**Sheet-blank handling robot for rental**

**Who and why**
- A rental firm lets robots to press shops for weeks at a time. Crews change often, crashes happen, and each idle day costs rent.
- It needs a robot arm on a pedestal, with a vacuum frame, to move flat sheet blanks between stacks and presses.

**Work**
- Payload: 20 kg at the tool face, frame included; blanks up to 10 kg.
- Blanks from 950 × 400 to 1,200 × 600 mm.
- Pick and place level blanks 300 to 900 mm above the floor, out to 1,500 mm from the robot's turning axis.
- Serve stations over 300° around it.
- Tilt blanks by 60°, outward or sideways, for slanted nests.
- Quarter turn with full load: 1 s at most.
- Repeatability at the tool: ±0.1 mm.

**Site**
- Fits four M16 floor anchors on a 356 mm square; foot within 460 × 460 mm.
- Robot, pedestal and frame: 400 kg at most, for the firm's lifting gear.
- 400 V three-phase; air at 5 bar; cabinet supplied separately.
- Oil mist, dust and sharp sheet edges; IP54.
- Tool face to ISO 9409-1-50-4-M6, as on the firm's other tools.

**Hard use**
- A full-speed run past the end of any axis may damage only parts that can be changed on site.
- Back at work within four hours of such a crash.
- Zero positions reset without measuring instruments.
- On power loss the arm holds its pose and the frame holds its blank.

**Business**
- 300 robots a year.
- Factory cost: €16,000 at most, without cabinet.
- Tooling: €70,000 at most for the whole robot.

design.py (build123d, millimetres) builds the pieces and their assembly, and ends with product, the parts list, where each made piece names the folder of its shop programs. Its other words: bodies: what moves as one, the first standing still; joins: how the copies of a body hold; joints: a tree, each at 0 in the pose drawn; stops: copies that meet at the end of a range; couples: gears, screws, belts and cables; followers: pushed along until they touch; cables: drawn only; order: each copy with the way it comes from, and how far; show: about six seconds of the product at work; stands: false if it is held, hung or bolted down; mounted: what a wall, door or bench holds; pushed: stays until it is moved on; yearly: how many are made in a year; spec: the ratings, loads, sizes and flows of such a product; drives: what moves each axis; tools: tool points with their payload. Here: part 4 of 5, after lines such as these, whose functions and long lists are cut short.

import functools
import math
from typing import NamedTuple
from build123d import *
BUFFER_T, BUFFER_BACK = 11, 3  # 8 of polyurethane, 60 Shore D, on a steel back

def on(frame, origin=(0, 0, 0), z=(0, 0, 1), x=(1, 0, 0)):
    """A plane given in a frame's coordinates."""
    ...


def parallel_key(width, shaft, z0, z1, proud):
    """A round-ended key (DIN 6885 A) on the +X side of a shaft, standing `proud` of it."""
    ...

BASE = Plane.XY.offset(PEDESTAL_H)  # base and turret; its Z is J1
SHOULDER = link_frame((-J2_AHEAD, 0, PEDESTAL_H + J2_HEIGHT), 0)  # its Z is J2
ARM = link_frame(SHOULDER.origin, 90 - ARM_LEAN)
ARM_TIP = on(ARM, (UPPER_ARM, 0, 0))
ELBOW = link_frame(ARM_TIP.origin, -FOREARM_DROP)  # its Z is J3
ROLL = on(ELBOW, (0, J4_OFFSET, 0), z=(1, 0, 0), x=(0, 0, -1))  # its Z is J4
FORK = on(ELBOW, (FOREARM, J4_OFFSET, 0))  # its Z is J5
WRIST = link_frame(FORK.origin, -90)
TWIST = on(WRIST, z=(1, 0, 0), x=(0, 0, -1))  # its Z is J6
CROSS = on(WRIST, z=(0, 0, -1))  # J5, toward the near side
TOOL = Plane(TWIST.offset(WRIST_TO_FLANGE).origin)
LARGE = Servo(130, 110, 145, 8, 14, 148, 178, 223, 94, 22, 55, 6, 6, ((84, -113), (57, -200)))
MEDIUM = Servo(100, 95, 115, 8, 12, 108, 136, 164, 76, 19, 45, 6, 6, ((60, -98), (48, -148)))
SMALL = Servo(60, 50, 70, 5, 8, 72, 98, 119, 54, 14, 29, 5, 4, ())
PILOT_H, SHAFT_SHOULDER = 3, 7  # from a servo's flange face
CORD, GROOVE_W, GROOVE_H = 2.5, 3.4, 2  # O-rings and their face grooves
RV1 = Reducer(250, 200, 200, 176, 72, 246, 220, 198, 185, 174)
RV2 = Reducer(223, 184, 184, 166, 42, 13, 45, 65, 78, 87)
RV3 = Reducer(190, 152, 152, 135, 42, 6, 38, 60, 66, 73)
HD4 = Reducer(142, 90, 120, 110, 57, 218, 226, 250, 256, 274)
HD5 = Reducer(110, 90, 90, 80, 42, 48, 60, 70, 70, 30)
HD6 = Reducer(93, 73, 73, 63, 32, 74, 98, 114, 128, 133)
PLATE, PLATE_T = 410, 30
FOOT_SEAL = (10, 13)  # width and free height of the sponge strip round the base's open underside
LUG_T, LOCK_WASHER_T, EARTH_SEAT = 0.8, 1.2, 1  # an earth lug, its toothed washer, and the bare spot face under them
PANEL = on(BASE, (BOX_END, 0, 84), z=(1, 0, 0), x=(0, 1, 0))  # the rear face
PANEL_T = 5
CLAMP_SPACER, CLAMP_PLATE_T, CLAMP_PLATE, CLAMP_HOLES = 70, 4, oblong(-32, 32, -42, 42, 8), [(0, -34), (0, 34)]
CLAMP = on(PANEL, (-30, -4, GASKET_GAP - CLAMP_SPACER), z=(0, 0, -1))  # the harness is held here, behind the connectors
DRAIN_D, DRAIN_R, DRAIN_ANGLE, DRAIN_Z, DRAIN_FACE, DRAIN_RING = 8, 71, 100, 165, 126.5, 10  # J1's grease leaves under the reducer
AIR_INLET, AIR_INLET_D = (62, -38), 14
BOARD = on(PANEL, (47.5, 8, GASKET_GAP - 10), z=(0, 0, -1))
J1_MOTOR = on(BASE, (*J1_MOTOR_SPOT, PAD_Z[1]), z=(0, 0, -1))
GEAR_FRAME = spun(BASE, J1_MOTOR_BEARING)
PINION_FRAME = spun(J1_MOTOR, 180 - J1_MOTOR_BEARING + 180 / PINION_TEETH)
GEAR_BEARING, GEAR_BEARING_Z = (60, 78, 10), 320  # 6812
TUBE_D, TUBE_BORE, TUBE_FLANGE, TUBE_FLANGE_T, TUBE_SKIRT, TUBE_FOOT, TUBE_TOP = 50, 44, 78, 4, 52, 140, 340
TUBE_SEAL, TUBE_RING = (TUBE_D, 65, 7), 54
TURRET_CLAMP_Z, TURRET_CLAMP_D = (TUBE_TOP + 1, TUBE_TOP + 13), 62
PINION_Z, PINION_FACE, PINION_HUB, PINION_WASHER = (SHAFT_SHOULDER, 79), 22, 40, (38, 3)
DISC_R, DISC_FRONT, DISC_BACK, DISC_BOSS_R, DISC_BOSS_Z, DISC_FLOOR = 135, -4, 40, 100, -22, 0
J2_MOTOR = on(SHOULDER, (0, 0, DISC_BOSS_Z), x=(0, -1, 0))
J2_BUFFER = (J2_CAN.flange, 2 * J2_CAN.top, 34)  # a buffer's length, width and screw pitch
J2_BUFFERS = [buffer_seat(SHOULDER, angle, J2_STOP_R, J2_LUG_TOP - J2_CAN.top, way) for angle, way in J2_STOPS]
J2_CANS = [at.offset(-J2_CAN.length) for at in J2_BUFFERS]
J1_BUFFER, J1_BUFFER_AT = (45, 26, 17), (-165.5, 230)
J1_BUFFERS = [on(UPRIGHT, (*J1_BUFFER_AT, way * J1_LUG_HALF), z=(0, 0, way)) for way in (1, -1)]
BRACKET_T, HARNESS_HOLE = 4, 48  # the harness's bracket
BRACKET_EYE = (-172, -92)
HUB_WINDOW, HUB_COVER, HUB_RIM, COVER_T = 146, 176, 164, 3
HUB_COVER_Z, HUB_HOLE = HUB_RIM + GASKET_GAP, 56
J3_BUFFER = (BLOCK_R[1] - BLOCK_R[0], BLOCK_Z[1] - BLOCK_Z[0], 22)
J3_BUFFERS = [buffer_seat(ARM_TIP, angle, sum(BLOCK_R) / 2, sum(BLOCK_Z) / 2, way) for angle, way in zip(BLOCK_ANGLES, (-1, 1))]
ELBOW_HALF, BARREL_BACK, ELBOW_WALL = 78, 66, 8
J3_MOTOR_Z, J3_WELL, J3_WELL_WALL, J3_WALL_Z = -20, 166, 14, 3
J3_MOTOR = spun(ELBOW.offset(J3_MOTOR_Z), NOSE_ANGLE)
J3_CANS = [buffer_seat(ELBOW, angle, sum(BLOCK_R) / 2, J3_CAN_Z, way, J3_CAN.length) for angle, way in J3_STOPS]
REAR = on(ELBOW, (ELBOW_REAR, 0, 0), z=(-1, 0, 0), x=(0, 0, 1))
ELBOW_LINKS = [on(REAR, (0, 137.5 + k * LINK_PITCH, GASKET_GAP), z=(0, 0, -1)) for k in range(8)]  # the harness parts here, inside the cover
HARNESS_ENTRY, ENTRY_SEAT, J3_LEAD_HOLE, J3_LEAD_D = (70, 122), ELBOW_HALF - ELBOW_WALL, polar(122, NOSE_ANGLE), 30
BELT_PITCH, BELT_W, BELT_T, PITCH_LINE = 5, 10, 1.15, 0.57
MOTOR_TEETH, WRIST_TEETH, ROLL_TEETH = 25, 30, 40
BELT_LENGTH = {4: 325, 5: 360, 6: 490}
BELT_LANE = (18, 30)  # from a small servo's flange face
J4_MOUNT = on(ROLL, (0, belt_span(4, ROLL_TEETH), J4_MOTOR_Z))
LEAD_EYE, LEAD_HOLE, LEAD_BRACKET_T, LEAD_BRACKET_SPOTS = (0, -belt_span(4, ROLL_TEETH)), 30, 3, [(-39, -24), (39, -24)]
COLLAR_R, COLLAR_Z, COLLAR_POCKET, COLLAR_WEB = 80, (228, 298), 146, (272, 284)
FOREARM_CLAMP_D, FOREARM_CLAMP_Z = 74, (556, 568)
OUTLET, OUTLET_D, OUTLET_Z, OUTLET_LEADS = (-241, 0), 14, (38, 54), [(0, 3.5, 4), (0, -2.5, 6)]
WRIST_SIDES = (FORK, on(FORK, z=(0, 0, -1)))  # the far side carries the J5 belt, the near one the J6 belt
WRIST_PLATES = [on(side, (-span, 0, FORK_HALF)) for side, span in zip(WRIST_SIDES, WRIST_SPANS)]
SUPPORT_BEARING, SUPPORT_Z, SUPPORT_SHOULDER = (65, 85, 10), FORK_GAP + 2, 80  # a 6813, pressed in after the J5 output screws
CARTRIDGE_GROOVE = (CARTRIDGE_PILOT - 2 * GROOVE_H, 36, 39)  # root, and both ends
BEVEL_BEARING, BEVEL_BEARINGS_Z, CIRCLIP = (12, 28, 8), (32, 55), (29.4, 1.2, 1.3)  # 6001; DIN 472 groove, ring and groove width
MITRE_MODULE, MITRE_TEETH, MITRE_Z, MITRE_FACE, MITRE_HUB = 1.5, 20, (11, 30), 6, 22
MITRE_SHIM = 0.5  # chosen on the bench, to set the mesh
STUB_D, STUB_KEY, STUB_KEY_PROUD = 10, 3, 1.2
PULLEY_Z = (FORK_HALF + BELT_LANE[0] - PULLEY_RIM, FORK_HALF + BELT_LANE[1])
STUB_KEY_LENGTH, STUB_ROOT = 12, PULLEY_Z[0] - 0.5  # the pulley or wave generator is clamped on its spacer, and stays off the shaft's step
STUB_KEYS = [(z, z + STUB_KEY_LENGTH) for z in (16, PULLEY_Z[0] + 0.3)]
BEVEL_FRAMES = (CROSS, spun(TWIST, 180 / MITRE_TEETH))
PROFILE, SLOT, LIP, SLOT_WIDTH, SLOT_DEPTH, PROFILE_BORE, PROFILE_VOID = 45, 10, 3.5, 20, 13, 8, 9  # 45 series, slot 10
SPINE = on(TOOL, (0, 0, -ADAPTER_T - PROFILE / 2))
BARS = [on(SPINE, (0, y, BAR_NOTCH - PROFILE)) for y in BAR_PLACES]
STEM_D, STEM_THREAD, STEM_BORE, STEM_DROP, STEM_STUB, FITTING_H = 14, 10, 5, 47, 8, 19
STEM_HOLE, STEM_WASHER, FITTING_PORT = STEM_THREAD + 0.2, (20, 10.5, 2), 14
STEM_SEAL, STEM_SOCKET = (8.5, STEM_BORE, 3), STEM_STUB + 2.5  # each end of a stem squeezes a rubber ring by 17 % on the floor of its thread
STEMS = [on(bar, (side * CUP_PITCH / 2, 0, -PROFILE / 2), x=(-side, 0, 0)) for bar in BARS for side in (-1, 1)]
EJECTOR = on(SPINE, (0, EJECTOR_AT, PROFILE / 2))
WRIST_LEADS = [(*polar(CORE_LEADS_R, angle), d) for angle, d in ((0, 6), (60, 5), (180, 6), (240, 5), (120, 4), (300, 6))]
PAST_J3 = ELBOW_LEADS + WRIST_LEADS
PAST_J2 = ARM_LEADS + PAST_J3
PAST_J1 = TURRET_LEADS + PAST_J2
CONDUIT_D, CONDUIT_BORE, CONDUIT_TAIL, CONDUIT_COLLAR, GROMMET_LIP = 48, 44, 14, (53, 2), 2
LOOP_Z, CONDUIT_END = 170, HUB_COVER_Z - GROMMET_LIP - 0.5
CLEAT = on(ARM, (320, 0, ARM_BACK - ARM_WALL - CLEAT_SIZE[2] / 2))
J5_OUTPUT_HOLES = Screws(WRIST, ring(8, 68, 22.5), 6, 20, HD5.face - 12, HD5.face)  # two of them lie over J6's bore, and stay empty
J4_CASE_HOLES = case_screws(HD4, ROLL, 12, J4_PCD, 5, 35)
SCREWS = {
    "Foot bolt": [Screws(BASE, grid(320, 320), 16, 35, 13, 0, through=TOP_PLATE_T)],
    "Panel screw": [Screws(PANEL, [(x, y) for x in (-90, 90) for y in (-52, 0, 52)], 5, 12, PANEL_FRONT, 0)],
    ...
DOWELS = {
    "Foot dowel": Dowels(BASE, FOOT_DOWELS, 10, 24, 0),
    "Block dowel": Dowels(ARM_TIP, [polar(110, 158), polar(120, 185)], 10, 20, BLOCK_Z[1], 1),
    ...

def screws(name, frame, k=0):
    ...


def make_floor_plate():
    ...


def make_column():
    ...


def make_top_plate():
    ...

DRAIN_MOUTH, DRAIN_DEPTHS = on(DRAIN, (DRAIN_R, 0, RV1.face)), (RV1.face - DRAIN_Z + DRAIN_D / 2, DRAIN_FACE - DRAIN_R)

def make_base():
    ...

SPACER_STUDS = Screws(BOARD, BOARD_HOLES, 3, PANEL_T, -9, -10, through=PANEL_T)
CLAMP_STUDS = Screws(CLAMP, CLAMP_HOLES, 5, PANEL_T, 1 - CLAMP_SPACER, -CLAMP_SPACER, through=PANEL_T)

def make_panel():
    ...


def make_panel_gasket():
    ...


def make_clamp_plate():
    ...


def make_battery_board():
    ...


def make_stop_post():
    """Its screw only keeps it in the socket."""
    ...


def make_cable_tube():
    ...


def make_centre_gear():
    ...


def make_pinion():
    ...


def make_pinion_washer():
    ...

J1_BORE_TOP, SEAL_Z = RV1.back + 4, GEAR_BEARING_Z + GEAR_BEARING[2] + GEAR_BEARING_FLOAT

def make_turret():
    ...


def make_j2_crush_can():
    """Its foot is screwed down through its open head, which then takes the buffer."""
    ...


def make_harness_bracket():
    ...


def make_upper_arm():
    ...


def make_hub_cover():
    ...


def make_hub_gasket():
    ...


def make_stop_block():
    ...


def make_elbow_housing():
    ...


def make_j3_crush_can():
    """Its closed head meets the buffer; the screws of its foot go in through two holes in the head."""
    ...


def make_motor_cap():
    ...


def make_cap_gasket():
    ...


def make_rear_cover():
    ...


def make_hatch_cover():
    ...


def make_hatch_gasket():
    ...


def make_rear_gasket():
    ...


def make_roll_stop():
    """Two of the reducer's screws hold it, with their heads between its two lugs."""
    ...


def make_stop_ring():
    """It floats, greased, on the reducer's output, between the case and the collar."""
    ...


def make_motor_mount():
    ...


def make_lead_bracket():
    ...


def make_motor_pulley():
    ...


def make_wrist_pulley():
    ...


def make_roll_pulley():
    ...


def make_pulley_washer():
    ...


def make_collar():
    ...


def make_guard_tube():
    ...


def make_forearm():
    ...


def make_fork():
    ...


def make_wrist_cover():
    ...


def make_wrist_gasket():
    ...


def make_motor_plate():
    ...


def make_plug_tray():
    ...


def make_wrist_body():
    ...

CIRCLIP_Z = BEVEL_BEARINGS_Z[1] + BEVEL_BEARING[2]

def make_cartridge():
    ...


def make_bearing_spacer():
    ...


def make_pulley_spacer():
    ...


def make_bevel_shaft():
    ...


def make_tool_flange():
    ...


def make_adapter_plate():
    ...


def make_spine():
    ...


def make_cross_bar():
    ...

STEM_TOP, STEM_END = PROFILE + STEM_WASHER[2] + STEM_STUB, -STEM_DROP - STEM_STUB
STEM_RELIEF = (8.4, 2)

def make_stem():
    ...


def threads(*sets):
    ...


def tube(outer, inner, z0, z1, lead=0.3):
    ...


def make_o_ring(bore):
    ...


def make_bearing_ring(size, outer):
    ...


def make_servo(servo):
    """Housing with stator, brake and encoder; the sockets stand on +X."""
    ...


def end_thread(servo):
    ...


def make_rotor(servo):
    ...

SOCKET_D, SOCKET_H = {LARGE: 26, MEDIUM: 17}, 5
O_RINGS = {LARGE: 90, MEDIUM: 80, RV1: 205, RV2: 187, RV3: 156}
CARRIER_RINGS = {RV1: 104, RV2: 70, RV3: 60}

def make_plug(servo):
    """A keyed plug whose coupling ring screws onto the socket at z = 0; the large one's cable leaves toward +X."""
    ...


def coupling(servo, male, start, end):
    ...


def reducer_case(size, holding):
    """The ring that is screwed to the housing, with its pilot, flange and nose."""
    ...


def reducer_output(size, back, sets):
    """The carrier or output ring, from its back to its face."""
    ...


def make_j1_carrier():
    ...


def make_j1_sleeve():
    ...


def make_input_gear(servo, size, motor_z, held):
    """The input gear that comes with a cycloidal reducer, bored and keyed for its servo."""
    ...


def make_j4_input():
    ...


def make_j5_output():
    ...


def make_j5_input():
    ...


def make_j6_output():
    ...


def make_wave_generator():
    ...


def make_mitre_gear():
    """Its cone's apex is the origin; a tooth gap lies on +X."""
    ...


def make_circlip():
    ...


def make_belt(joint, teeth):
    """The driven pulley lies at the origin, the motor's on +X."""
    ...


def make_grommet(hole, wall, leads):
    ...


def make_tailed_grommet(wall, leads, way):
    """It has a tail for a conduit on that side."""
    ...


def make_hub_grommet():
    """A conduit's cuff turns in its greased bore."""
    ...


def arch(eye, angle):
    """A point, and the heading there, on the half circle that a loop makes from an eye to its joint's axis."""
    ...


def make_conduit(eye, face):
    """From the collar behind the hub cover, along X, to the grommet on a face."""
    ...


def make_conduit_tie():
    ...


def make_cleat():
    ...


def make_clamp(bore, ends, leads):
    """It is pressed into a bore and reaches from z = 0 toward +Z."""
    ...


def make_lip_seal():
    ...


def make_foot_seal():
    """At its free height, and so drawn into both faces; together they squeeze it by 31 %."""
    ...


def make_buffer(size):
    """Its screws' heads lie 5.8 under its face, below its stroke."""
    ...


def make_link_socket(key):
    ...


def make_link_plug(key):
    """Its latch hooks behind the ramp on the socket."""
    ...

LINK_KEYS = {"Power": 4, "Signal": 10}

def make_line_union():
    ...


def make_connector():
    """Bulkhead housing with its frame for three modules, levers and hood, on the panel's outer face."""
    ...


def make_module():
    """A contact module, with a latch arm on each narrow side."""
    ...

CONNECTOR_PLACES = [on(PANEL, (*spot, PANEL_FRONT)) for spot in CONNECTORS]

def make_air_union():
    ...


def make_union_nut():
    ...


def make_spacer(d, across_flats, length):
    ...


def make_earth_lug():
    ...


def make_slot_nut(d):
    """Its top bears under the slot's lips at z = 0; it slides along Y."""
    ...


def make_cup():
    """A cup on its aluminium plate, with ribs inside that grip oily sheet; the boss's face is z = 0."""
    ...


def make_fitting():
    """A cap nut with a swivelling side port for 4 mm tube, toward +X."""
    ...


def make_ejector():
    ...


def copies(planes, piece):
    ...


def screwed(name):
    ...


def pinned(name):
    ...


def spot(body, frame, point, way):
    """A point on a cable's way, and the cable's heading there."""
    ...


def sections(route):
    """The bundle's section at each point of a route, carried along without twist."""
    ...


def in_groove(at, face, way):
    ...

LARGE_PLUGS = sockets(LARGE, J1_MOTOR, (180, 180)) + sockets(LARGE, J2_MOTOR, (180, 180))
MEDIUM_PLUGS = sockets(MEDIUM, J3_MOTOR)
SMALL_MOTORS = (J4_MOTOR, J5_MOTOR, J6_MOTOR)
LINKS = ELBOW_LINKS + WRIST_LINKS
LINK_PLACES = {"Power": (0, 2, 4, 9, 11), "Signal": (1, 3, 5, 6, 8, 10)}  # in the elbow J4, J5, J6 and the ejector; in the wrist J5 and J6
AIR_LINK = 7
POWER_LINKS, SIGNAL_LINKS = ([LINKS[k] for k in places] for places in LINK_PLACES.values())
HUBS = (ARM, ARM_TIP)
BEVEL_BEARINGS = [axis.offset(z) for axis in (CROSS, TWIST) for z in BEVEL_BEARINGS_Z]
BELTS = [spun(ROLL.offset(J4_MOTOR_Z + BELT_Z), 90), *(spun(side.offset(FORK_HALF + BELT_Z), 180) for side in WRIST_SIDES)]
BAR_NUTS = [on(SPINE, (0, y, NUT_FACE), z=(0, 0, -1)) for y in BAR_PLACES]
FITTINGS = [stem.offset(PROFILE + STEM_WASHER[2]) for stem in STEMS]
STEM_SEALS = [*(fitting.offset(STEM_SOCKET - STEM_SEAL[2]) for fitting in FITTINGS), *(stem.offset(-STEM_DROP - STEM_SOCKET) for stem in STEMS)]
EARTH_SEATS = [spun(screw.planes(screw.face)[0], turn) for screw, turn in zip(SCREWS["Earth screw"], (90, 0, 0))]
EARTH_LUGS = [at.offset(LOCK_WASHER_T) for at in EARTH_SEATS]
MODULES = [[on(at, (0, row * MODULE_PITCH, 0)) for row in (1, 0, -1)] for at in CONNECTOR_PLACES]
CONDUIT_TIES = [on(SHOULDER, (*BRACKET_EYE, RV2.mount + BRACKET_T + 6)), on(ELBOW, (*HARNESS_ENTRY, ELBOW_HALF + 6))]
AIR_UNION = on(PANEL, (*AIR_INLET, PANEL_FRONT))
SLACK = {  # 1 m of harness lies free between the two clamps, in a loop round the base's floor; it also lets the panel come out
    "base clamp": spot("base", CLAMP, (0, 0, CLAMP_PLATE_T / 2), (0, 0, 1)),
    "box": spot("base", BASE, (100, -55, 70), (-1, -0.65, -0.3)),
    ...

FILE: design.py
UP_THE_ARM = {
    "tube": spot("base", BASE, (0, 0, TUBE_FOOT), (0, 0, 1)),
    "turret clamp": spot("turret", BASE, (0, 0, TURRET_CLAMP_Z[0]), (0, 0, 1)),
    "on the turret": spot("turret", BASE, (0, 0, TURRET_CLAMP_Z[1]), (0, 0, 1)),
    "bracket": spot("turret", SHOULDER, (*BRACKET_EYE, RV2.mount + BRACKET_T / 2), (0, 0, 1)),
    **{f"J2 loop {angle}": spot("turret", SHOULDER, *arch(BRACKET_EYE, angle)) for angle in range(0, 181, 45)},
    "lower hub": spot("turret", SHOULDER, (0, 0, CONDUIT_END), (0, 0, -1)),
    "into the arm": spot("upper arm", ARM, (46, 0, 134), (1, 0, 0)),
    "cleat": spot("upper arm", CLEAT, (0, 0, 0), (1, 0, 0)),
    "out of the arm": spot("upper arm", ARM_TIP, (-48, 0, 122), (1, 0, 0)),
    "upper hub": spot("elbow", ELBOW, (0, 0, CONDUIT_END), (0, 0, 1)),
    **{f"J3 loop {angle}": spot("elbow", ELBOW, arch(HARNESS_ENTRY, angle)[0], -Vector(arch(HARNESS_ENTRY, angle)[1])) for angle in range(180, -1, -45)},
    "elbow": spot("elbow", ELBOW, (*HARNESS_ENTRY, ENTRY_SEAT + ELBOW_WALL / 2), (0, 0, -1)),
    "in the elbow": spot("elbow", ELBOW, (*HARNESS_ENTRY, ENTRY_SEAT - 3), (0, 0, -1)),
    "lead bracket": spot("elbow", J4_MOUNT, (*LEAD_EYE, -LEAD_BRACKET_T / 2), (0, 0, 1)),
    "collar": spot("forearm", ROLL, (0, 0, COLLAR_WEB[1]), (0, 0, 1)),
    "forearm clamp": spot("forearm", ROLL, (0, 0, FOREARM_CLAMP_Z[0]), (0, 0, 1)),
    "fork": spot("forearm", ROLL, (0, 0, FOREARM_CLAMP_Z[1]), (0, 0, 1)),
}
TRUNK = {**dict(reversed(sections(reversed(SLACK.items())).items())), **sections(UP_THE_ARM.items())}

if __name__ == "__main__":
    assembly = Compound(children=[
        Location() * make_floor_plate(),  # Floor plate-1
        Pos(0, 0, PLATE_T) * make_column(),  # Column-1
        BASE.location * make_top_plate(),  # Top plate-1
        BASE.location * make_foot_seal(),  # Foot seal-1
        BASE.location * make_base(),  # Base-1
        PANEL.location * make_panel_gasket(),  # Panel gasket-1
        PANEL.location * make_panel(),  # Connector panel-1
        CONNECTOR_PLACES[0].location * make_connector(),  # Power connector-1
        CONNECTOR_PLACES[1].location * make_connector(),  # Signal connector-1
        *copies(MODULES[0], make_module()),  # Power module
        *copies(MODULES[1], make_module()),  # Signal module
        *copies(CLAMP_STUDS.planes(0), make_spacer(5, 8, CLAMP_SPACER)),  # Clamp spacer
        CLAMP.location * make_clamp_plate(),  # Clamp plate-1
        AIR_UNION.location * make_air_union(),  # Air union-1
        AIR_UNION.offset(-PANEL_T - 4).location * make_union_nut(),  # Union nut-1
        *copies(EARTH_SEATS, tube(8, 4.3, 0, LOCK_WASHER_T, 0)),  # Earth washer
        *copies(EARTH_LUGS, make_earth_lug()),  # Earth lug
        *copies(SPACER_STUDS.planes(0), make_spacer(3, 5.5, 10)),  # Board spacer
        BOARD.location * make_battery_board(),  # Battery board-1
        BASE.location * make_stop_post(),  # Stop post-1
        BASE.location * make_j1_carrier(),  # J1 carrier-1
        BASE.location * reducer_case(RV1, screws("J1 case screw", BASE)),  # J1 case-1
        GEAR_FRAME.location * make_j1_sleeve(),  # J1 input sleeve-1
        GEAR_FRAME.location * make_centre_gear(),  # Centre gear-1
        BASE.offset(GEAR_BEARING_Z).location * make_bearing_ring(GEAR_BEARING, False),  # Gear bearing inner-1
        BASE.offset(GEAR_BEARING_Z).location * make_bearing_ring(GEAR_BEARING, True),  # Gear bearing outer-1
        BASE.location * make_cable_tube(),  # Cable tube-1
        TRUNK["base clamp"][1].location * make_grommet(HARNESS_HOLE, CLAMP_PLATE_T, PAST_J1),  # Base clamp-1
        TRUNK["turret clamp"][1].location * make_clamp(TURRET_CLAMP_D, TURRET_CLAMP_Z, PAST_J1),  # Turret clamp-1
        BASE.offset(SEAL_Z).location * make_lip_seal(),  # Lip seal-1
        BASE.location * make_turret(),  # Turret-1
        *copies(J1_BUFFERS, make_buffer(J1_BUFFER)),  # J1 buffer
        *copies(J2_CANS, make_j2_crush_can()),  # J2 crush can
        *copies(J2_BUFFERS, make_buffer(J2_BUFFER)),  # J2 buffer
        *copies([J1_MOTOR, J2_MOTOR], make_servo(LARGE)),  # Large servo
        *copies([PINION_FRAME, J2_MOTOR], make_rotor(LARGE)),  # Large rotor
        *copies(LARGE_PLUGS[::2], make_plug(LARGE)),  # Large power plug
        *copies(LARGE_PLUGS[1::2], make_plug(LARGE)),  # Large encoder plug
        PINION_FRAME.location * make_pinion(),  # Pinion-1
        J1_MOTOR.offset(PINION_Z[1]).location * make_pinion_washer(),  # Pinion washer-1
        SHOULDER.location * reducer_case(RV2, screws("J2 case screw", SHOULDER)),  # J2 case-1
        ARM.location * reducer_output(RV2, RV2.back, [screws("J2 carrier screw", ARM)]),  # J2 carrier-1
        J2_MOTOR.location * make_input_gear(LARGE, RV2, DISC_BOSS_Z, SCREWS["J2 input screw"][0]),  # J2 input gear-1
        SHOULDER.location * make_harness_bracket(),  # Harness bracket-1
        TRUNK["bracket"][1].location * make_tailed_grommet(BRACKET_T, PAST_J2, 1),  # Bracket grommet-1
        on(SHOULDER, x=(*BRACKET_EYE, 0)).location * make_conduit(BRACKET_EYE, RV2.mount + BRACKET_T),  # J2 conduit-1
        ARM.location * make_upper_arm(),  # Upper arm-1
        *copies(HUBS, make_hub_gasket()),  # Hub gasket
        *copies(HUBS, make_hub_cover()),  # Hub cover
        *copies([hub.offset(HUB_COVER_Z + COVER_T / 2) for hub in HUBS], make_hub_grommet()),  # Hub grommet
        CLEAT.location * make_cleat(),  # Arm cleat-1
        ARM_TIP.location * make_stop_block(),  # Stop block-1
        *copies(J3_BUFFERS, make_buffer(J3_BUFFER)),  # J3 buffer
        ARM_TIP.location * reducer_output(RV3, RV3.back, [screws("J3 carrier screw", ARM_TIP)]),  # J3 carrier-1
        ELBOW.location * reducer_case(RV3, screws("J3 case screw", ELBOW)),  # J3 case-1
        J3_MOTOR.location * make_input_gear(MEDIUM, RV3, J3_MOTOR_Z, SCREWS["J3 input screw"][0]),  # J3 input gear-1
        J3_MOTOR.location * make_servo(MEDIUM),  # Medium servo-1
        J3_MOTOR.location * make_rotor(MEDIUM),  # Medium rotor-1
        MEDIUM_PLUGS[0].location * make_plug(MEDIUM),  # Medium power plug-1
        MEDIUM_PLUGS[1].location * make_plug(MEDIUM),  # Medium encoder plug-1
        ELBOW.location * make_elbow_housing(),  # Elbow housing-1
        *copies(J3_CANS, make_j3_crush_can()),  # J3 crush can
        ELBOW.location * make_cap_gasket(),  # Cap gasket-1
        ELBOW.location * make_motor_cap(),  # Motor cap-1
        REAR.location * make_rear_gasket(),  # Rear gasket-1
        REAR.location * make_rear_cover(),  # Rear cover-1
        ELBOW.location * make_hatch_gasket(),  # Hatch gasket-1
        ELBOW.location * make_hatch_cover(),  # Hatch cover-1
        TRUNK["elbow"][1].location * make_tailed_grommet(ELBOW_WALL, PAST_J3, -1),  # Elbow grommet-1
        on(ELBOW, x=(*HARNESS_ENTRY, 0)).location * make_conduit(HARNESS_ENTRY, ELBOW_HALF),  # J3 conduit-1
        *copies(CONDUIT_TIES, make_conduit_tie()),  # Conduit tie
        J4_MOUNT.location * make_motor_mount(),  # Motor mount-1
        J4_MOUNT.location * make_lead_bracket(),  # Lead bracket-1
        TRUNK["lead bracket"][1].location * make_grommet(LEAD_HOLE, LEAD_BRACKET_T, WRIST_LEADS),  # Lead grommet-1
        *copies(SMALL_MOTORS, make_servo(SMALL)),  # Small servo
        *copies(SMALL_MOTORS, make_rotor(SMALL)),  # Small rotor
        *copies(POWER_LINKS, make_link_socket(LINK_KEYS["Power"])),  # Power socket
        *copies(POWER_LINKS, make_link_plug(LINK_KEYS["Power"])),  # Power plug
        *copies(SIGNAL_LINKS, make_link_socket(LINK_KEYS["Signal"])),  # Signal socket
        *copies(SIGNAL_LINKS, make_link_plug(LINK_KEYS["Signal"])),  # Signal plug
        LINKS[AIR_LINK].location * make_line_union(),  # Line union-1
        *copies(SMALL_MOTORS, make_motor_pulley()),  # Motor pulley
        *copies([*(motor.offset(BELT_LANE[1]) for motor in SMALL_MOTORS), FORK.offset(PULLEY_Z[1]), CROSS.offset(PULLEY_Z[1])], make_pulley_washer()),  # Pulley washer
        ROLL.location * make_roll_pulley(),  # Roll pulley-1
        BELTS[0].location * make_belt(4, ROLL_TEETH),  # J4 belt-1
        ROLL.location * reducer_case(HD4, J4_CASE_HOLES.within(ROLL)),  # J4 case-1
        ROLL.location * reducer_output(HD4, HD4.mount + 6.2, [screws("Collar screw", ROLL)]),  # J4 output-1
        ROLL.location * make_j4_input(),  # J4 input-1
        ROLL.location * make_roll_stop(),  # Roll stop-1
        ROLL.location * make_stop_ring(),  # Stop ring-1
        ROLL.location * make_collar(),  # Collar-1
        ROLL.location * make_guard_tube(),  # Guard tube-1
        ROLL.location * make_forearm(),  # Forearm-1
        TRUNK["forearm clamp"][1].location * make_clamp(FOREARM_CLAMP_D, FOREARM_CLAMP_Z, WRIST_LEADS),  # Forearm clamp-1
        FORK.location * make_fork(),  # Fork-1
        on(FORK, (*OUTLET, OUTLET_Z[0])).location * make_clamp(OUTLET_D, OUTLET_Z, OUTLET_LEADS),  # Outlet grommet-1
        *copies(WRIST_PLATES, make_motor_plate()),  # Motor plate
        FORK.location * make_plug_tray(),  # Plug tray-1
        *copies([FORK, CROSS], make_wrist_pulley()),  # Wrist pulley
        BELTS[1].location * make_belt(5, WRIST_TEETH),  # J5 belt-1
        BELTS[2].location * make_belt(6, WRIST_TEETH),  # J6 belt-1
        *copies(WRIST_SIDES, make_wrist_gasket()),  # Wrist gasket
        *copies(WRIST_SIDES, make_wrist_cover()),  # Wrist cover
        FORK.location * reducer_case(HD5, screws("J5 case screw", FORK)),  # J5 case-1
        WRIST.location * make_j5_output(),  # J5 output-1
        FORK.location * make_j5_input(),  # J5 input-1
        WRIST.location * make_wrist_body(),  # Wrist body-1
        *copies([CROSS, TWIST], make_cartridge()),  # Cartridge
        CROSS.offset(SUPPORT_Z).location * make_bearing_ring(SUPPORT_BEARING, False),  # Support bearing inner-1
        CROSS.offset(SUPPORT_Z).location * make_bearing_ring(SUPPORT_BEARING, True),  # Support bearing outer-1
        *copies(BEVEL_BEARINGS, make_bearing_ring(BEVEL_BEARING, False)),  # Bevel bearing inner
        *copies(BEVEL_BEARINGS, make_bearing_ring(BEVEL_BEARING, True)),  # Bevel bearing outer
        *copies([CROSS, TWIST], make_bearing_spacer()),  # Bearing spacer
        *copies([axis.offset(CIRCLIP_Z) for axis in (CROSS, TWIST)], make_circlip()),  # Circlip
        *copies(BEVEL_FRAMES, make_bevel_shaft()),  # Bevel shaft
        *copies([axis.offset(span[0]) for axis in BEVEL_FRAMES for span in STUB_KEYS[:1]], parallel_key(STUB_KEY, STUB_D, 0, STUB_KEY_LENGTH, STUB_KEY_PROUD)),  # Mitre key
        *copies([axis.offset(span[0]) for axis in BEVEL_FRAMES for span in STUB_KEYS[1:]], parallel_key(STUB_KEY, STUB_D, 0, STUB_KEY_LENGTH, STUB_KEY_PROUD)),  # Pulley key
        *copies(BEVEL_FRAMES, make_pulley_spacer()),  # Pulley spacer
        *copies([axis.offset(MITRE_Z[1]) for axis in BEVEL_FRAMES], tube(16, STUB_D, 0, MITRE_SHIM, 0)),  # Mitre shim
        *copies(BEVEL_FRAMES, make_mitre_gear()),  # Mitre gear
        *copies([axis.offset(MITRE_Z[0] - 1) for axis in BEVEL_FRAMES], tube(12, 4.3, 0, 1, 0)),  # Mitre washer
        TWIST.location * reducer_case(HD6, screws("J6 case screw", TWIST)),  # J6 case-1
        TWIST.location * make_j6_output(),  # J6 output-1
        BEVEL_FRAMES[1].location * make_wave_generator(),  # J6 wave generator-1
        TWIST.offset(PULLEY_Z[1]).location * tube(12, 4.3, 0, 1, 0),  # Generator washer-1
        TWIST.location * make_tool_flange(),  # Tool flange-1
        TOOL.location * make_adapter_plate(),  # Adapter plate-1
        SPINE.location * make_spine(),  # Spine-1
        *copies(BARS, make_cross_bar()),  # Cross bar
        *copies(BAR_NUTS, make_slot_nut(8)),  # Bar nut
        *copies(STEMS, make_stem()),  # Stem
        *copies([stem.offset(z) for z in (-STEM_WASHER[2], PROFILE) for stem in STEMS], tube(*STEM_WASHER[:2], 0, STEM_WASHER[2], 0)),  # Stem washer
        *copies(STEM_SEALS, tube(*STEM_SEAL[:2], 0, STEM_SEAL[2], 0)),  # Stem seal
        *copies(FITTINGS, make_fitting()),  # Stem fitting
        *copies([stem.offset(-STEM_DROP) for stem in STEMS], make_cup()),  # Cup
        EJECTOR.location * make_ejector(),  # Ejector-1
        *copies(SCREWS["Ejector screw"][0].planes(-LIP), make_slot_nut(5)),  # Ejector nut
        *copies([in_groove(motor, PILOT_H, -1) for motor in (J1_MOTOR, J2_MOTOR)], make_o_ring(O_RINGS[LARGE])),  # Large servo ring
        in_groove(J3_MOTOR, PILOT_H, -1).location * make_o_ring(O_RINGS[MEDIUM]),  # Medium servo ring-1
        in_groove(BASE, RV1.mount, -1).location * make_o_ring(O_RINGS[RV1]),  # J1 case ring-1
        in_groove(SHOULDER, RV2.mount, 1).location * make_o_ring(O_RINGS[RV2]),  # J2 case ring-1
        in_groove(ELBOW, RV3.mount, 1).location * make_o_ring(O_RINGS[RV3]),  # J3 case ring-1
        in_groove(BASE, RV1.face, 1).location * make_o_ring(CARRIER_RINGS[RV1]),  # J1 carrier ring-1
        in_groove(ARM, RV2.face, -1).location * make_o_ring(CARRIER_RINGS[RV2]),  # J2 carrier ring-1
        in_groove(ARM_TIP, RV3.face, -1).location * make_o_ring(CARRIER_RINGS[RV3]),  # J3 carrier ring-1
        in_groove(BASE, RV1.face, 1).location * make_o_ring(TUBE_RING),  # Tube ring-1
        in_groove(DRAIN_MOUTH, 0, 1).location * make_o_ring(DRAIN_RING),  # Drain ring-1
        *copies([axis.offset(sum(CARTRIDGE_GROOVE[1:]) / 2) for axis in (CROSS, TWIST)], make_o_ring(CARTRIDGE_GROOVE[0])),  # Cartridge ring
        *screwed("Foot bolt"),  # Foot bolt
        *screwed("Panel screw"),  # Panel screw
        *screwed("Connector screw"),  # Connector screw
        *screwed("Earth screw"),  # Earth screw
        *screwed("Clamp screw"),  # Clamp screw
        *screwed("Board screw"),  # Board screw
        *screwed("Post screw"),  # Post screw
        *screwed("J1 carrier screw"),  # J1 carrier screw
        *screwed("J1 case screw"),  # J1 case screw
        *screwed("Tube screw"),  # Tube screw
        *screwed("Gear screw"),  # Gear screw
        *screwed("Pinion screw"),  # Pinion screw
        *screwed("J1 motor screw"),  # J1 motor screw
        *screwed("Buffer screw"),  # Buffer screw
        *screwed("J2 can screw"),  # J2 can screw
        *screwed("J3 can screw"),  # J3 can screw
        *screwed("J1 grease plug"),  # J1 grease plug
        *screwed("Drain plug"),  # Drain plug
        *screwed("J2 grease plug"),  # J2 grease plug
        *screwed("Hub grease plug"),  # Hub grease plug
        *screwed("J2 motor screw"),  # J2 motor screw
        *screwed("J2 case screw"),  # J2 case screw
        *screwed("J2 input screw"),  # J2 input screw
        *screwed("Bracket screw"),  # Bracket screw
        *screwed("J2 carrier screw"),  # J2 carrier screw
        *screwed("J3 carrier screw"),  # J3 carrier screw
        *screwed("Hub cover screw"),  # Hub cover screw
        *screwed("Block screw"),  # Block screw
        *screwed("Cleat screw"),  # Cleat screw
        *screwed("J3 case screw"),  # J3 case screw
        *screwed("J3 motor screw"),  # J3 motor screw
        *screwed("J3 input screw"),  # J3 input screw
        *screwed("J3 grease plug"),  # J3 grease plug
        *screwed("Cap screw"),  # Cap screw
        *screwed("Cap nose screw"),  # Cap nose screw
        *screwed("Rear cover screw"),  # Rear cover screw
        *screwed("Hatch screw"),  # Hatch screw
        *screwed("Link screw"),  # Link screw
        *screwed("Tray screw"),  # Tray screw
        *screwed("J4 case screw"),  # J4 case screw
        *screwed("Roll stop screw"),  # Roll stop screw
        *screwed("J4 pulley screw"),  # J4 pulley screw
        *screwed("J4 motor screw"),  # J4 motor screw
        *screwed("Mount screw"),  # Mount screw
        *screwed("Lead bracket screw"),  # Lead bracket screw
        *screwed("Collar screw"),  # Collar screw
        *screwed("Guard screw"),  # Guard screw
        *screwed("Forearm screw"),  # Forearm screw
        *screwed("Fork screw"),  # Fork screw
        *screwed("Wrist motor screw"),  # Wrist motor screw
        *screwed("Motor plate screw"),  # Motor plate screw
        *screwed("Motor pulley screw"),  # Motor pulley screw
        *screwed("Wrist pulley screw"),  # Wrist pulley screw
        *screwed("J5 case screw"),  # J5 case screw
        *screwed("J5 output screw"),  # J5 output screw
        *screwed("Cartridge screw"),  # Cartridge screw
        *screwed("Mitre screw"),  # Mitre screw
        *screwed("Generator screw"),  # Generator screw
        *screwed("Wrist grease plug"),  # Wrist grease plug
        *screwed("J6 case screw"),  # J6 case screw
        *screwed("Flange screw"),  # Flange screw
        *screwed("Wrist cover screw"),  # Wrist cover screw
        *screwed("Adapter screw"),  # Adapter screw
        *screwed("Spine screw"),  # Spine screw
        *screwed("Bar screw"),  # Bar screw
        *screwed("Ejector screw"),  # Ejector screw
        *pinned("Foot dowel"),  # Foot dowel
        *pinned("Block dowel"),  # Block dowel
        *pinned("Forearm dowel"),  # Forearm dowel
        *pinned("Collar pin"),  # Collar pin
        *pinned("Fork dowel"),  # Fork dowel
        *pinned("Flange dowel"),  # Flange dowel
        *pinned("Spine dowel"),  # Spine dowel
    ])


# ---------------------------------------------------------------- the product
def every(name, count=None):
    count = count or (len(DOWELS[name].spots) if name in DOWELS else sum(len(s.spots) for s in SCREWS[name]))
    return [f"{name}-{k + 1}" for k in range(count)]


def named(*names):
    """Copies: a name without a number stands for all screws of that name, or for a piece's only copy."""
    return [copy for name in names for copy in (every(name) if name in SCREWS or name in DOWELS else [name] if name[-1].isdigit() and "-" in name else [f"{name}-1"])]


def made(folder, material, finish, **more):
    return {"folder": folder, "material": material, "finish": finish, **more}


def bought(name, material, finish, grams, tapped=()):
    return {"bought": name, "material": material, "finish": finish, "grams": grams, **({"threads": list(tapped)} if tapped else {})}


def thread(male, d, pitch, z0, z1):
    return {"male": male, "d": d, "pitch": pitch, "from": [0, 0, z0], "to": [0, 0, z1]}


def servo_pieces(size, servo, name, grams, finish, amps=0):
    couplings = [coupling(servo, True, [r, 0, z], [r - SOCKET_H, 0, z]) for r, z in servo.sockets]
    return {
        f"{size} servo": bought(name, "aluminium", finish, grams[0], couplings),
        f"{size} rotor": bought(name, "steel", "steel", grams[1], threads(end_thread(servo))),
        **{f"{size} {kind} plug": bought(f"circular servo plug M{SOCKET_D[servo]}x1, {rating}, IP67", "zinc", finish, grams[2],
            [coupling(servo, False, [0, 0, 0], [0, 0, SOCKET_H])])
            for kind, rating, _ in zip(("power", "encoder"), (f"6 poles, 630 V {amps} A, keyed for power", "12 poles, 60 V 3 A, keyed for signals"), servo.sockets)},
    }


GREY, WHITE, PALE = "#3d444d paint", "#f1f1f1 paint", "#d8d8d8 rubber"
IRON, CAST_ALU = "ductile iron", "aluminium A356"  # the foundry delivers them stress-relieved and T6
ALU, SHEET_ALU, MILD, GEAR_STEEL = "aluminium 6061-T6", "aluminium 5052-H32", "mild steel S235", "alloy steel 42CrMo4"
CAN_STEEL = "structural steel S355"  # normalised bar, which folds without cracking
REDUCER = {
    1: "hollow cycloidal reducer, frame 120C, 1176 N m, ratio 36.75, with main bearings and seal",
    2: "cycloidal reducer, frame 125N, 1225 N m, ratio 145.61, with main bearings and seal",
    3: "cycloidal reducer, frame 80N, 784 N m, ratio 141, with main bearings and seal",
    4: "hollow strain wave reducer, frame 32, 76 N m, ratio 50, with crossed-roller bearing and seals",
    5: "strain wave reducer, frame 25, 82 N m, ratio 80, with crossed-roller bearing and seals",
    6: "strain wave reducer, frame 20, 33 N m, ratio 50, with crossed-roller bearing and seal",
}
FEEDBACK = "with thermal protector, 24 V spring brake and 17-bit multi-turn absolute encoder"
PIECES = {
    "Floor plate": made("floor_plate", MILD, "steel"),
    "Column": made("column", MILD, GREY),
    "Top plate": made("top_plate", MILD, "steel"),
    "Base": made("base", IRON, GREY),
    "Panel gasket": made("panel_gasket", "rubber NBR", "black rubber"),
    "Connector panel": made("connector_panel", MILD, GREY),
    "Battery board": made("battery_board", "FR4", "green plastic"),
    "Stop post": made("stop_post", MILD, GREY),
    "Cable tube": made("cable_tube", "steel C45", "blackened steel"),
    "Centre gear": made("centre_gear", GEAR_STEEL, "steel"),
    "Pinion": made("pinion", GEAR_STEEL, "steel"),
    "Pinion washer": made("pinion_washer", MILD, "zinc steel"),
    "Turret": made("turret", IRON, GREY),
    "Harness bracket": made("harness_bracket", MILD, GREY),
    "Upper arm": made("upper_arm", IRON, WHITE),
    "Hub cover": made("hub_cover", SHEET_ALU, WHITE),
    "Hub gasket": made("hub_gasket", "rubber NBR", PALE),
    "Stop block": made("stop_block", "steel C45", WHITE),
    "Elbow housing": made("elbow_housing", CAST_ALU, WHITE),
    "Motor cap": made("motor_cap", CAST_ALU, WHITE),
    "Cap gasket": made("cap_gasket", "rubber NBR", PALE),
    "Rear cover": made("rear_cover", SHEET_ALU, WHITE),
    "Rear gasket": made("rear_gasket", "rubber NBR", PALE),
    "Roll stop": made("roll_stop", "steel C45", "blackened steel"),
    "Stop ring": made("stop_ring", "steel C45", "blackened steel"),
    "Motor mount": made("motor_mount", ALU, "aluminium"),
    "Motor pulley": made("motor_pulley", ALU, "aluminium"),
    "Wrist pulley": made("wrist_pulley", ALU, "aluminium"),
    "Roll pulley": made("roll_pulley", ALU, "aluminium"),
    "Pulley washer": made("pulley_washer", MILD, "zinc steel"),
    "Collar": made("collar", ALU, WHITE),
    "Guard tube": made("guard_tube", ALU, "aluminium"),

    "Forearm": made("forearm", CAST_ALU, WHITE),
    "Fork": made("fork", CAST_ALU, WHITE),
    "Motor plate": made("motor_plate", MILD, "zinc steel"),
    "Wrist gasket": made("wrist_gasket", "rubber NBR", PALE),
    "Wrist cover": made("wrist_cover", CAST_ALU, WHITE),
    "Wrist body": made("wrist_body", ALU, WHITE),
    "Cartridge": made("cartridge", "steel C45", "blackened steel"),
    "Bevel shaft": made("bevel_shaft", GEAR_STEEL, "steel"),
    "Tool flange": made("tool_flange", "steel C45", "blackened steel"),
    "Adapter plate": made("adapter_plate", ALU, "aluminium"),
    "Spine": made("spine", "aluminium 6063-T6", "aluminium"),
    "Cross bar": made("cross_bar", "aluminium 6063-T6", "aluminium"),
    "Clamp plate": made("clamp_plate", MILD, "zinc steel"),
    "Hatch cover": made("hatch_cover", SHEET_ALU, WHITE),
    "Hatch gasket": made("hatch_gasket", "rubber NBR", PALE),
    "Plug tray": made("plug_tray", MILD, "zinc steel"),
    "Bearing spacer": made("bearing_spacer", "steel C45", "steel"),
    "Pulley spacer": made("pulley_spacer", "steel C45", "blackened steel"),
    "Lead bracket": made("lead_bracket", MILD, "zinc steel"),
    "Stem": made("stem", "stainless steel 303", "stainless steel",
        threads=[thread(True, STEM_THREAD, 1, STEM_TOP, PROFILE - 2), thread(True, STEM_THREAD, 1, STEM_END, -STEM_DROP - STEM_RELIEF[1])]),
    "J2 crush can": made("j2_crush_can", CAN_STEEL, GREY),
    "J3 crush can": made("j3_crush_can", CAN_STEEL, WHITE),
    **servo_pieces("Large", LARGE, f"AC servo motor 400 V 3 kW, 9.55 N m, 5000 rpm at most, flange 130, shaft oil seal, {FEEDBACK}", (8700, 2800, 160), GREY, 30),
    **servo_pieces("Medium", MEDIUM, f"AC servo motor 400 V 1.5 kW, 4.77 N m, 5000 rpm at most, flange 100, shaft oil seal, {FEEDBACK}", (4400, 1200, 40), "black paint", 14),
    **servo_pieces("Small", SMALL, f"AC servo motor 400 V 400 W, 1.27 N m, 6000 rpm at most, flange 60, flying leads, {FEEDBACK}", (1150, 350), "black paint"),
    **{f"{kind} {half}": bought(f"latching rectangular {half}, {rating}, keyed for {kind.lower()}", "PA6", colour, grams)
        for kind, rating, colour in (("Power", "6 poles at 4.14 pitch, 600 V 9 A", "white plastic"), ("Signal", "8 poles at 3 pitch, 250 V 5 A", "black plastic"))
        for half, grams in (("socket", 3), ("plug", 2.5))},
    "J1 case": bought(REDUCER[1], "steel", GREY, 6900),
    "J1 carrier": bought(REDUCER[1], "steel", GREY, 11300, threads(screws("J1 carrier screw", BASE), screws("Tube screw", BASE))),
    "J1 input sleeve": bought(REDUCER[1], "steel", "steel", 1600, threads(screws("Gear screw", GEAR_FRAME))),
    "J2 case": bought(REDUCER[2], "steel", GREY, 4000),
    "J2 carrier": bought(REDUCER[2], "steel", "steel", 9900, threads(screws("J2 carrier screw", ARM))),
    "J2 input gear": bought(REDUCER[2], "steel", "steel", 700),
    "J3 case": bought(REDUCER[3], "steel", "steel", 3000),
    "J3 carrier": bought(REDUCER[3], "steel", "steel", 6300, threads(screws("J3 carrier screw", ARM_TIP))),
    "J3 input gear": bought(REDUCER[3], "steel", "steel", 600),
    "J4 case": bought(REDUCER[4], "steel", "steel", 1250),
    "J4 output": bought(REDUCER[4], "steel", "steel", 1350, threads(screws("Collar screw", ROLL))),
    "J4 input": bought(REDUCER[4], "steel", "steel", 600, threads(screws("J4 pulley screw", ROLL))),
    "J5 case": bought(REDUCER[5], "steel", "steel", 450),
    "J5 output": bought(REDUCER[5], "steel", "steel", 750, threads(J5_OUTPUT_HOLES.within(WRIST))),
    "J5 input": bought(REDUCER[5], "steel", "steel", 250, threads(screws("Wrist pulley screw", FORK))),
    "J6 case": bought(REDUCER[6], "steel", "steel", 400),
    "J6 output": bought(REDUCER[6], "steel", "steel", 500, threads(screws("Flange screw", TWIST))),
    "J6 wave generator": bought(REDUCER[6], "steel", "steel", 100),
    **{f"J{joint} belt": bought(f"toothed belt HTD {length}-5M-{BELT_W}", "rubber", "black rubber", 15) for joint, length in BELT_LENGTH.items()},
    "Mitre gear": bought(f"mitre gear, module {MITRE_MODULE}, {MITRE_TEETH} teeth, hardened, bore {STUB_D} with keyway", "steel", "blackened steel", 50),
    **{f"{name} key": bought(f"parallel key DIN 6885 A {STUB_KEY}x{STUB_KEY}x{STUB_KEY_LENGTH}", "steel", "steel", 1) for name in ("Mitre", "Pulley")},
    **{f"{name} washer": bought("large washer ISO 7093 M4", "steel", "zinc steel", 1) for name in ("Mitre", "Generator")},
    "Mitre shim": bought(f"shim washer DIN 988 {STUB_D}x16x{MITRE_SHIM}", "steel", "steel", 0.5),
    "Circlip": {**bought("circlip DIN 472 28x1.2", "spring steel", "blackened steel", 2), "flexible": True},
    **{f"Gear bearing {part}": bought("ball bearing 6812 C3, 60x78x10", "steel", "steel", 52) for part in ("inner", "outer")},
    **{f"Support bearing {part}": bought("ball bearing 6813-2RS C3, 65x85x10", "steel", "steel", 63) for part in ("inner", "outer")},
    **{f"Bevel bearing {part}": bought("ball bearing 6001-2RS C3, 12x28x8", "steel", "steel", grams) for part, grams in (("inner", 5), ("outer", 17))},
    "Lip seal": bought("rotary shaft lip seal DIN 3760 50x65x7", "rubber NBR", "black rubber", 14),
    **{f"{name} ring": {"bought": f"ORING {bore}x{CORD}", "material": "rubber NBR"} for name, bore in (
        ("Large servo", O_RINGS[LARGE]), ("Medium servo", O_RINGS[MEDIUM]), ("Tube", TUBE_RING), ("Drain", DRAIN_RING), ("Cartridge", CARTRIDGE_GROOVE[0]),
        *((f"J{k + 1} {part}", bores[size]) for k, size in enumerate((RV1, RV2, RV3)) for part, bores in (("case", O_RINGS), ("carrier", CARRIER_RINGS))),
    )},
    # The grommets and clamps come with the harness, pierced for its leads
    **{f"{name} grommet": bought(f"split strain-relief cable grommet {HARNESS_HOLE} with conduit tail, {len(leads)} leads, for a wall of {wall}",
        "rubber NBR", "black rubber", 32 + 1.5 * wall)
        for name, wall, leads in (("Bracket", BRACKET_T, PAST_J2), ("Elbow", ELBOW_WALL, PAST_J3))},
    "Hub grommet": bought(f"open grommet {HUB_HOLE}, bore {CONDUIT_D}, for a wall of {COVER_T}", "rubber NBR", "black rubber", 7),
    "Lead grommet": bought(f"split strain-relief cable grommet {LEAD_HOLE}, {len(WRIST_LEADS)} leads, for a wall of {LEAD_BRACKET_T}", "rubber NBR", "black rubber", 6),
    "Forearm clamp": bought(f"split cable clamp bush {FOREARM_CLAMP_D}, {len(WRIST_LEADS)} leads", "rubber NBR", "black rubber", 60),
    "Arm cleat": bought(f"split cable clamp block with elastomer insert and tapped steel plate, {len(PAST_J3)} leads", "PA6", "black plastic", 110,
        threads(screws("Cleat screw", CLEAT))),
    **{f"J{joint} conduit": bought(f"flexible cable conduit {CONDUIT_D}x{CONDUIT_BORE} with a collared swivel cuff, cut to length", "TPE", "black rubber", grams)
        for joint, grams in ((2, 140), (3, 105))},
    "Conduit tie": {**bought("cable tie 4.8x200", "PA6", "black plastic", 1.2), "flexible": True},
    "Base clamp": bought(f"split strain-relief cable grommet {HARNESS_HOLE}, {len(PAST_J1)} leads, for a wall of {CLAMP_PLATE_T}", "rubber NBR", "black rubber", 15),
    "Turret clamp": bought(f"split cable clamp bush {TURRET_CLAMP_D}, {len(PAST_J1)} leads", "rubber NBR", "black rubber", 38),
    "Outlet grommet": bought(f"split push-in cable grommet {OUTLET_D}, {len(OUTLET_LEADS)} leads", "rubber NBR", "black rubber", 2.4),
    "Foot seal": bought(f"self-adhesive EPDM sponge strip {FOOT_SEAL[0]}x{FOOT_SEAL[1]}, laid in a ring", "foam", "black rubber", 20),
    **{f"J{k + 1} buffer": bought(f"steel-backed polyurethane stop pad {size[0]}x{size[1]}x{BUFFER_T}, 60 Shore D", "steel", finish, grams)
        for k, (size, finish, grams) in enumerate(((J1_BUFFER, GREY, 37), (J2_BUFFER, GREY, 43), (J3_BUFFER, WHITE, 17)))},
    **{f"{kind} connector": bought(f"heavy-duty connector size 10B, frame for three modules, keyed for {kind.lower()}, bulkhead housing with gasket and hood",
        "aluminium", GREY, 320, threads(screws("Connector screw", CONNECTOR_PLACES[0]))) for kind in ("Power", "Signal")},
    **{f"{kind} module": bought(f"snap-in crimp insert for a heavy-duty connector, {contacts}", "PC", "grey plastic", 20)
        for kind, contacts in (("Power", "3 contacts of 40 A and 4 of 10 A at 830 V"), ("Signal", "17 contacts of 10 A at 160 V"))},
    "Line union": bought("straight push-in union for 6 mm tube, with mounting foot", "acetal (POM)", "black plastic", 4),
    "Air union": bought("bulkhead push-in union for 6 mm tube, M14x1, with seal", "brass", "nickel", 25, [thread(True, AIR_INLET_D, 1, 0, -16)]),
    "Union nut": bought("thin nut M14x1", "brass", "nickel", 4, [thread(False, AIR_INLET_D, 1, 0, 4)]),
    "Earth lug": bought("ring cable lug M4, 2.5 mm2", "copper", "tin", 0.6),
    "Earth washer": bought("serrated lock washer DIN 6798 A M4", "spring steel", "zinc steel", 0.2),
    "Board spacer": bought("hexagon spacer M3x10, male and female", "brass", "brass", 2, [thread(False, 3, 0.5, 0, -7), thread(True, 3, 0.5, -10, -10 - PANEL_T)]),
    "Clamp spacer": bought(f"hexagon spacer M5x{CLAMP_SPACER}, male and female", "steel", "zinc steel", 30,
        [thread(False, 5, 0.8, 0, -9), thread(True, 5, 0.8, -CLAMP_SPACER, -CLAMP_SPACER - PANEL_T)]),
    "Bar nut": bought("slot nut M8 for slot 10", "steel", "zinc steel", 18, [thread(False, 8, 1.25, 0, -8)]),
    "Ejector nut": bought("slot nut M5 for slot 10", "steel", "zinc steel", 20, [thread(False, 5, 0.8, 0, -8)]),
    "Stem washer": {"bought": f"ISO7089 M{STEM_THREAD}"},
    "Stem seal": bought(f"flat sealing ring {STEM_SEAL[1]}x{STEM_SEAL[0]}x{STEM_SEAL[2]}", "rubber NBR", "black rubber", 0.15),
    "Cup": bought("suction cup 55 mm for oily sheet, ribbed inside, NBR on an aluminium plate, M10x1", "aluminium", "#55585c rubber", 45, [thread(False, STEM_THREAD, 1, 0, -STEM_SOCKET)]),
    "Stem fitting": bought("swivel push-in elbow for 4 mm tube, female M10x1", "brass", "nickel", 15, [thread(False, STEM_THREAD, 1, 0, STEM_SOCKET)]),
    "Ejector": bought("compact vacuum ejector 24 V with suction valve, blow-off valve, filter, check valve, vacuum switch and eight ports with self-closing flow valves",
        "aluminium", "black plastic", 250),
    **{name: {"bought": f"{sets[0].kind} M{sets[0].d}x{sets[0].length}", "finish": "blackened steel"} for name, sets in SCREWS.items()},
    **{name: {"bought": f"ISO2338 {pins.d}x{pins.length}"} for name, pins in DOWELS.items()},
}


def links(places):
    """The in-line connectors at these places in the row, with their screws."""
    halves = [f"{kind} {half}-{k + 1}" for kind, row in LINK_PLACES.items() for k, place in enumerate(row) if place in places for half in ("socket", "plug")]
    return [*halves, *["Line union-1"] * (AIR_LINK in places), *(f"Link screw-{place + 1}" for place in places)]


IN_ELBOW, IN_WRIST = range(len(ELBOW_LINKS)), range(len(ELBOW_LINKS), len(LINKS))
BODIES = {
    "base": [],
    "turret": named(
        "Turret", "J1 case", "J1 case screw", "J1 case ring", "Gear bearing outer", "Lip seal", "Turret clamp",
        *every("J1 buffer", 2), *every("J2 buffer", 2), *every("Buffer screw")[:8], "J1 grease plug", "J2 grease plug", *every("J2 crush can", 2), "J2 can screw",
        *every("Large servo", 2), *every("Large servo ring", 2), *every("Large power plug", 2), *every("Large encoder plug", 2),
        "J1 motor screw", "J2 motor screw", "J2 case", "J2 case screw", "J2 case ring",
        "Harness bracket", "Bracket screw", "Bracket grommet", "J2 conduit", "Conduit tie-1"),
    "J1 centre gear": named("J1 input sleeve", "Centre gear", "Gear screw", "Gear bearing inner"),
    "J1 rotor": named("Large rotor-1", "Pinion", "Pinion washer", "Pinion screw"),
    "J2 rotor": named("Large rotor-2", "J2 input gear", "J2 input screw"),
    "upper arm": named(
        "Upper arm", "J2 carrier", "J2 carrier screw", "J2 carrier ring", "J3 carrier", "J3 carrier screw", "J3 carrier ring", *every("Hub cover", 2), "Hub cover screw",
        *every("Hub gasket", 2), *every("Hub grommet", 2), "Arm cleat", "Cleat screw", "Hub grease plug", "Stop block", "Block screw",
        "Block dowel", *every("J3 buffer", 2), *every("Buffer screw")[8:], "Earth washer-3", "Earth lug-3", "Earth screw-3"),
    "elbow": named(
        "Elbow housing", "J3 case", "J3 case screw", "J3 case ring", "Medium servo", "Medium servo ring", *every("J3 crush can", 2), "J3 can screw",
        "Medium power plug", "Medium encoder plug", "J3 motor screw", "J3 grease plug", "Motor cap", "Cap gasket", "Cap screw", "Cap nose screw",
        "Rear cover", "Rear gasket", "Rear cover screw", "Elbow grommet", "Motor mount", "Mount screw", "Small servo-1",
        "J3 conduit", "Conduit tie-2", "Lead bracket", "Lead bracket screw", "Lead grommet",
        *links(IN_ELBOW), "Hatch cover", "Hatch gasket", "Hatch screw", "J4 motor screw", "J4 belt", "J4 case", "J4 case screw", "Roll stop", "Roll stop screw"),
    "J3 rotor": named("Medium rotor", "J3 input gear", "J3 input screw"),
    "J4 input": named("J4 input", "Roll pulley", "J4 pulley screw"),
    **{f"J{k + 3} rotor": [f"{name}-{k}" for name in ("Small rotor", "Motor pulley", "Pulley washer", "Motor pulley screw")] for k in (1, 2, 3)},
    "forearm": named(
        "J4 output", "Collar", "Collar pin", "Collar screw", "Guard tube", "Guard screw", "Forearm", "Forearm screw",
        "Forearm dowel", "Forearm clamp", "Fork", "Fork screw", "Fork dowel", "Outlet grommet", *every("Motor plate", 2),
        "Motor plate screw", "Small servo-2", "Small servo-3", "Plug tray", "Tray screw", *links(IN_WRIST), "Wrist motor screw",
        "J5 belt", "J6 belt", *every("Wrist gasket", 2), *every("Wrist cover", 2),
        "Wrist cover screw", "J5 case", "J5 case screw", "Support bearing outer"),
    "J4 stop ring": named("Stop ring"),
    "J5 input": named("J5 input", "Wrist pulley-1", "Pulley washer-4", "Wrist pulley screw-1"),
    "wrist": named(
        "Wrist body", "J5 output", "J5 output screw", *every("Cartridge", 2), "Cartridge screw", "Support bearing inner",
        *every("Bevel bearing outer", 4), *every("Bearing spacer", 2), *every("Circlip", 2), *every("Cartridge ring", 2),
        "Wrist grease plug", "J6 case", "J6 case screw"),
    "J6 cross shaft": named("Bevel shaft-1", "Bevel bearing inner-1", "Bevel bearing inner-2", "Mitre gear-1", "Mitre key-1",
        "Mitre shim-1", "Mitre washer-1", "Mitre screw-1", "Pulley spacer-1", "Pulley key-1", "Wrist pulley-2", "Pulley washer-5", "Wrist pulley screw-2"),
    "J6 input": named("Bevel shaft-2", "Bevel bearing inner-3", "Bevel bearing inner-4", "Mitre gear-2",
        "Mitre key-2", "Mitre shim-2", "Mitre washer-2", "Mitre screw-2", "Pulley spacer-2", "Pulley key-2", "J6 wave generator", "Generator washer", "Generator screw"),
    "tool": named(
        "J6 output", "Tool flange", "Flange screw", "Flange dowel", "Adapter plate", "Adapter screw",
        "Spine", "Spine screw", "Spine dowel", *every("Cross bar", 4), *every("Bar nut", 4), "Bar screw",
        *every("Stem", 8), *every("Stem washer", 16), *every("Stem seal", 16), *every("Stem fitting", 8), *every("Cup", 8),
        "Ejector", *every("Ejector nut", 2), "Ejector screw"),
}


def hinge(name, parent, child, axis, span=None):
    return {"name": name, "type": "hinge", "on": parent, "moves": child, "at": list(axis.origin), "axis": list(axis.z_dir), **({"range": span} if span else {})}


def shaft(name, parent, axis):
    return hinge(name, parent, name, axis)


def reducer(follower, joint, ratio, pair):
    return {"follows": follower, "drive": joint, "ratio": ratio, "between": named(*pair), "unit": True}


def drive(joint, size, k, rated, peak, speed, **more):
    return {"joint": joint, "by": [f"{size} servo-{k}", f"{size} rotor-{k}"], "rated": rated, "peak": peak, "speed": speed, "brake": True, **more}


# ---------------------------------------------------------------- order of assembly
def put(names, axis=None, travel=0):
    """These copies come in along the axis: from its +Z side, or from its -Z side if the travel is negative."""
    names = [names] if isinstance(names, str) else names
    step = {"put": names if names[0].startswith("@") else named(*names)}
    return {**step, "from": list(axis.z_dir * math.copysign(1, travel)), "travel": abs(travel)} if axis else step


def fasten(name, only=None):
    sets = [(k, s) for k, s in enumerate(SCREWS[name]) if only in (None, k)]
    firsts = [sum(len(s.spots) for s in SCREWS[name][:k]) for k, _ in sets]
    return [put(every(name)[first : first + len(s.spots)], s.planes(s.seat)[0], s.length + 2) for first, (_, s) in zip(firsts, sets)]


def laid_in(name):
    """Screws that are laid into their pockets from the side, and then driven along their axes."""
    held = SCREWS[name][0]
    ways = zip(every(name), held.planes(held.seat))
    return [{"put": [copy], "path": [list(p.z_dir * (held.length + 1)), list(p.origin - held.at.offset(held.seat).origin)]} for copy, p in ways]


def group(name, steps, axis, travel):
    return [{"group": name, "steps": steps}, put(f"@{name}", axis, travel)]


def eased_in(name):
    """A rubber piece that is opened, or folded, by hand and springs back in its place."""
    return {"put": named(name), "in_place": "opened"}


def earthed(k):
    at = EARTH_SEATS[k - 1]
    return [put(f"Earth washer-{k}", at, 10), put(f"Earth lug-{k}", at, 10), *fasten("Earth screw", k - 1)]


def plugged(size, planes):
    return [put(f"{size} {('power', 'encoder')[k % 2]} plug-{k // 2 + 1}", plane, 12) for k, plane in enumerate(planes)]


def linked(places):
    """Each socket is screwed down, and takes its plug."""
    steps = []
    for place in places:
        fixed, *plug, _ = links([place])
        steps += [put(fixed, LINKS[place], 20), *fasten("Link screw", place), *(put(name, on(LINKS[place], z=(-1, 0, 0), x=(0, 1, 0)), 12) for name in plug)]
    return steps


def buffered(joint, seats):
    return [step for k, at in enumerate(seats) for step in (put(f"J{joint} buffer-{k + 1}", at, 15), *fasten("Buffer screw", 2 * joint - 2 + k))]


def canned(joint, frame):
    return [step for k in range(2) for step in (put(f"J{joint} crush can-{k + 1}", frame, 60), *fasten(f"J{joint} can screw", k))]


def hub_closed(k, grommet):
    """A hub's cover, and the conduit that leads to it from that grommet."""
    return [put(f"Hub gasket-{k}", ARM, 15), put(f"Hub cover-{k}", ARM, 15), *fasten("Hub cover screw", k - 1), eased_in(f"Hub grommet-{k}"), eased_in(grommet),
        {"put": named(f"J{k + 1} conduit"), "in_place": "threaded"}, {"put": [f"Conduit tie-{k}"], "in_place": "tied"}]


def belt_drive(k, holder, motor, holder_screws):
    """A small servo with the plate or mount that holds it, and its pulley."""
    return [put([f"Small servo-{k}", f"Small rotor-{k}"]), put(holder, motor, 40), *holder_screws, put(f"Motor pulley-{k}", motor, 30)]


def motor_washer(k):
    return [put(f"Pulley washer-{k}", SMALL_MOTORS[k - 1], 10), *fasten("Motor pulley screw", k - 1)]


def cartridge(k):
    axis, key_side = BEVEL_FRAMES[k - 1], on(BEVEL_FRAMES[k - 1], z=(1, 0, 0), x=(0, 1, 0))
    bearings = [put([f"Bevel bearing inner-{n}", f"Bevel bearing outer-{n}"], axis, travel) for n, travel in ((2 * k - 1, -35), (2 * k, 40))]
    return [
        put(f"Cartridge-{k}"), eased_in(f"Cartridge ring-{k}"),
        *group(f"bevel shaft {k}", [put(f"Bevel shaft-{k}"), bearings[0], put(f"Bearing spacer-{k}", axis, 55), bearings[1], put(f"Mitre shim-{k}", axis, -25),
            put(f"Mitre key-{k}", key_side, 10)], axis, 60),
        put(f"Circlip-{k}", axis, 35), put(f"Pulley spacer-{k}", axis, 30), put(f"Pulley key-{k}", key_side, 10),
        put(f"Mitre gear-{k}", axis, -25), put(f"Mitre washer-{k}", axis, -10), *fasten("Mitre screw", k - 1),
    ]


ALONG_SPINE = on(SPINE, z=(0, 1, 0))
J1_REDUCER = [
    put(["J1 case", "J1 carrier", "J1 input sleeve"]), put("J1 case ring", BASE, 110),
    put(["J1 carrier ring", "Tube ring", "Drain ring"], BASE, -10), put("Centre gear", BASE, 20), *fasten("Gear screw"),
    put(["Gear bearing inner", "Gear bearing outer"], BASE, 20),
]
FOOT_GROUP = [
    put("Turret"), put("Lip seal", BASE, -130), *group("J1 reducer", J1_REDUCER, BASE, -130),
    *fasten("J1 case screw"), put("Cable tube", BASE, -190), *fasten("Tube screw"),
    put("Base", BASE, -90), *fasten("J1 carrier screw"), *fasten("Drain plug"), *earthed(2),
]
J1_DRIVE = [put(["Large servo-1", "Large rotor-1"]), put("Large servo ring-1", J1_MOTOR, 60),
    put("Pinion", J1_MOTOR, 60), put("Pinion washer", J1_MOTOR, 10), *fasten("Pinion screw")]
J2_REDUCER = [put(["J2 case", "J2 carrier", "J2 input gear"]), put("J2 case ring", SHOULDER, -70), put("J2 carrier ring", SHOULDER, 10)]
J3_REDUCER = [put(["J3 case", "J3 carrier", "J3 input gear"]), put("J3 case ring", ELBOW, -60), put("J3 carrier ring", ELBOW, 10)]
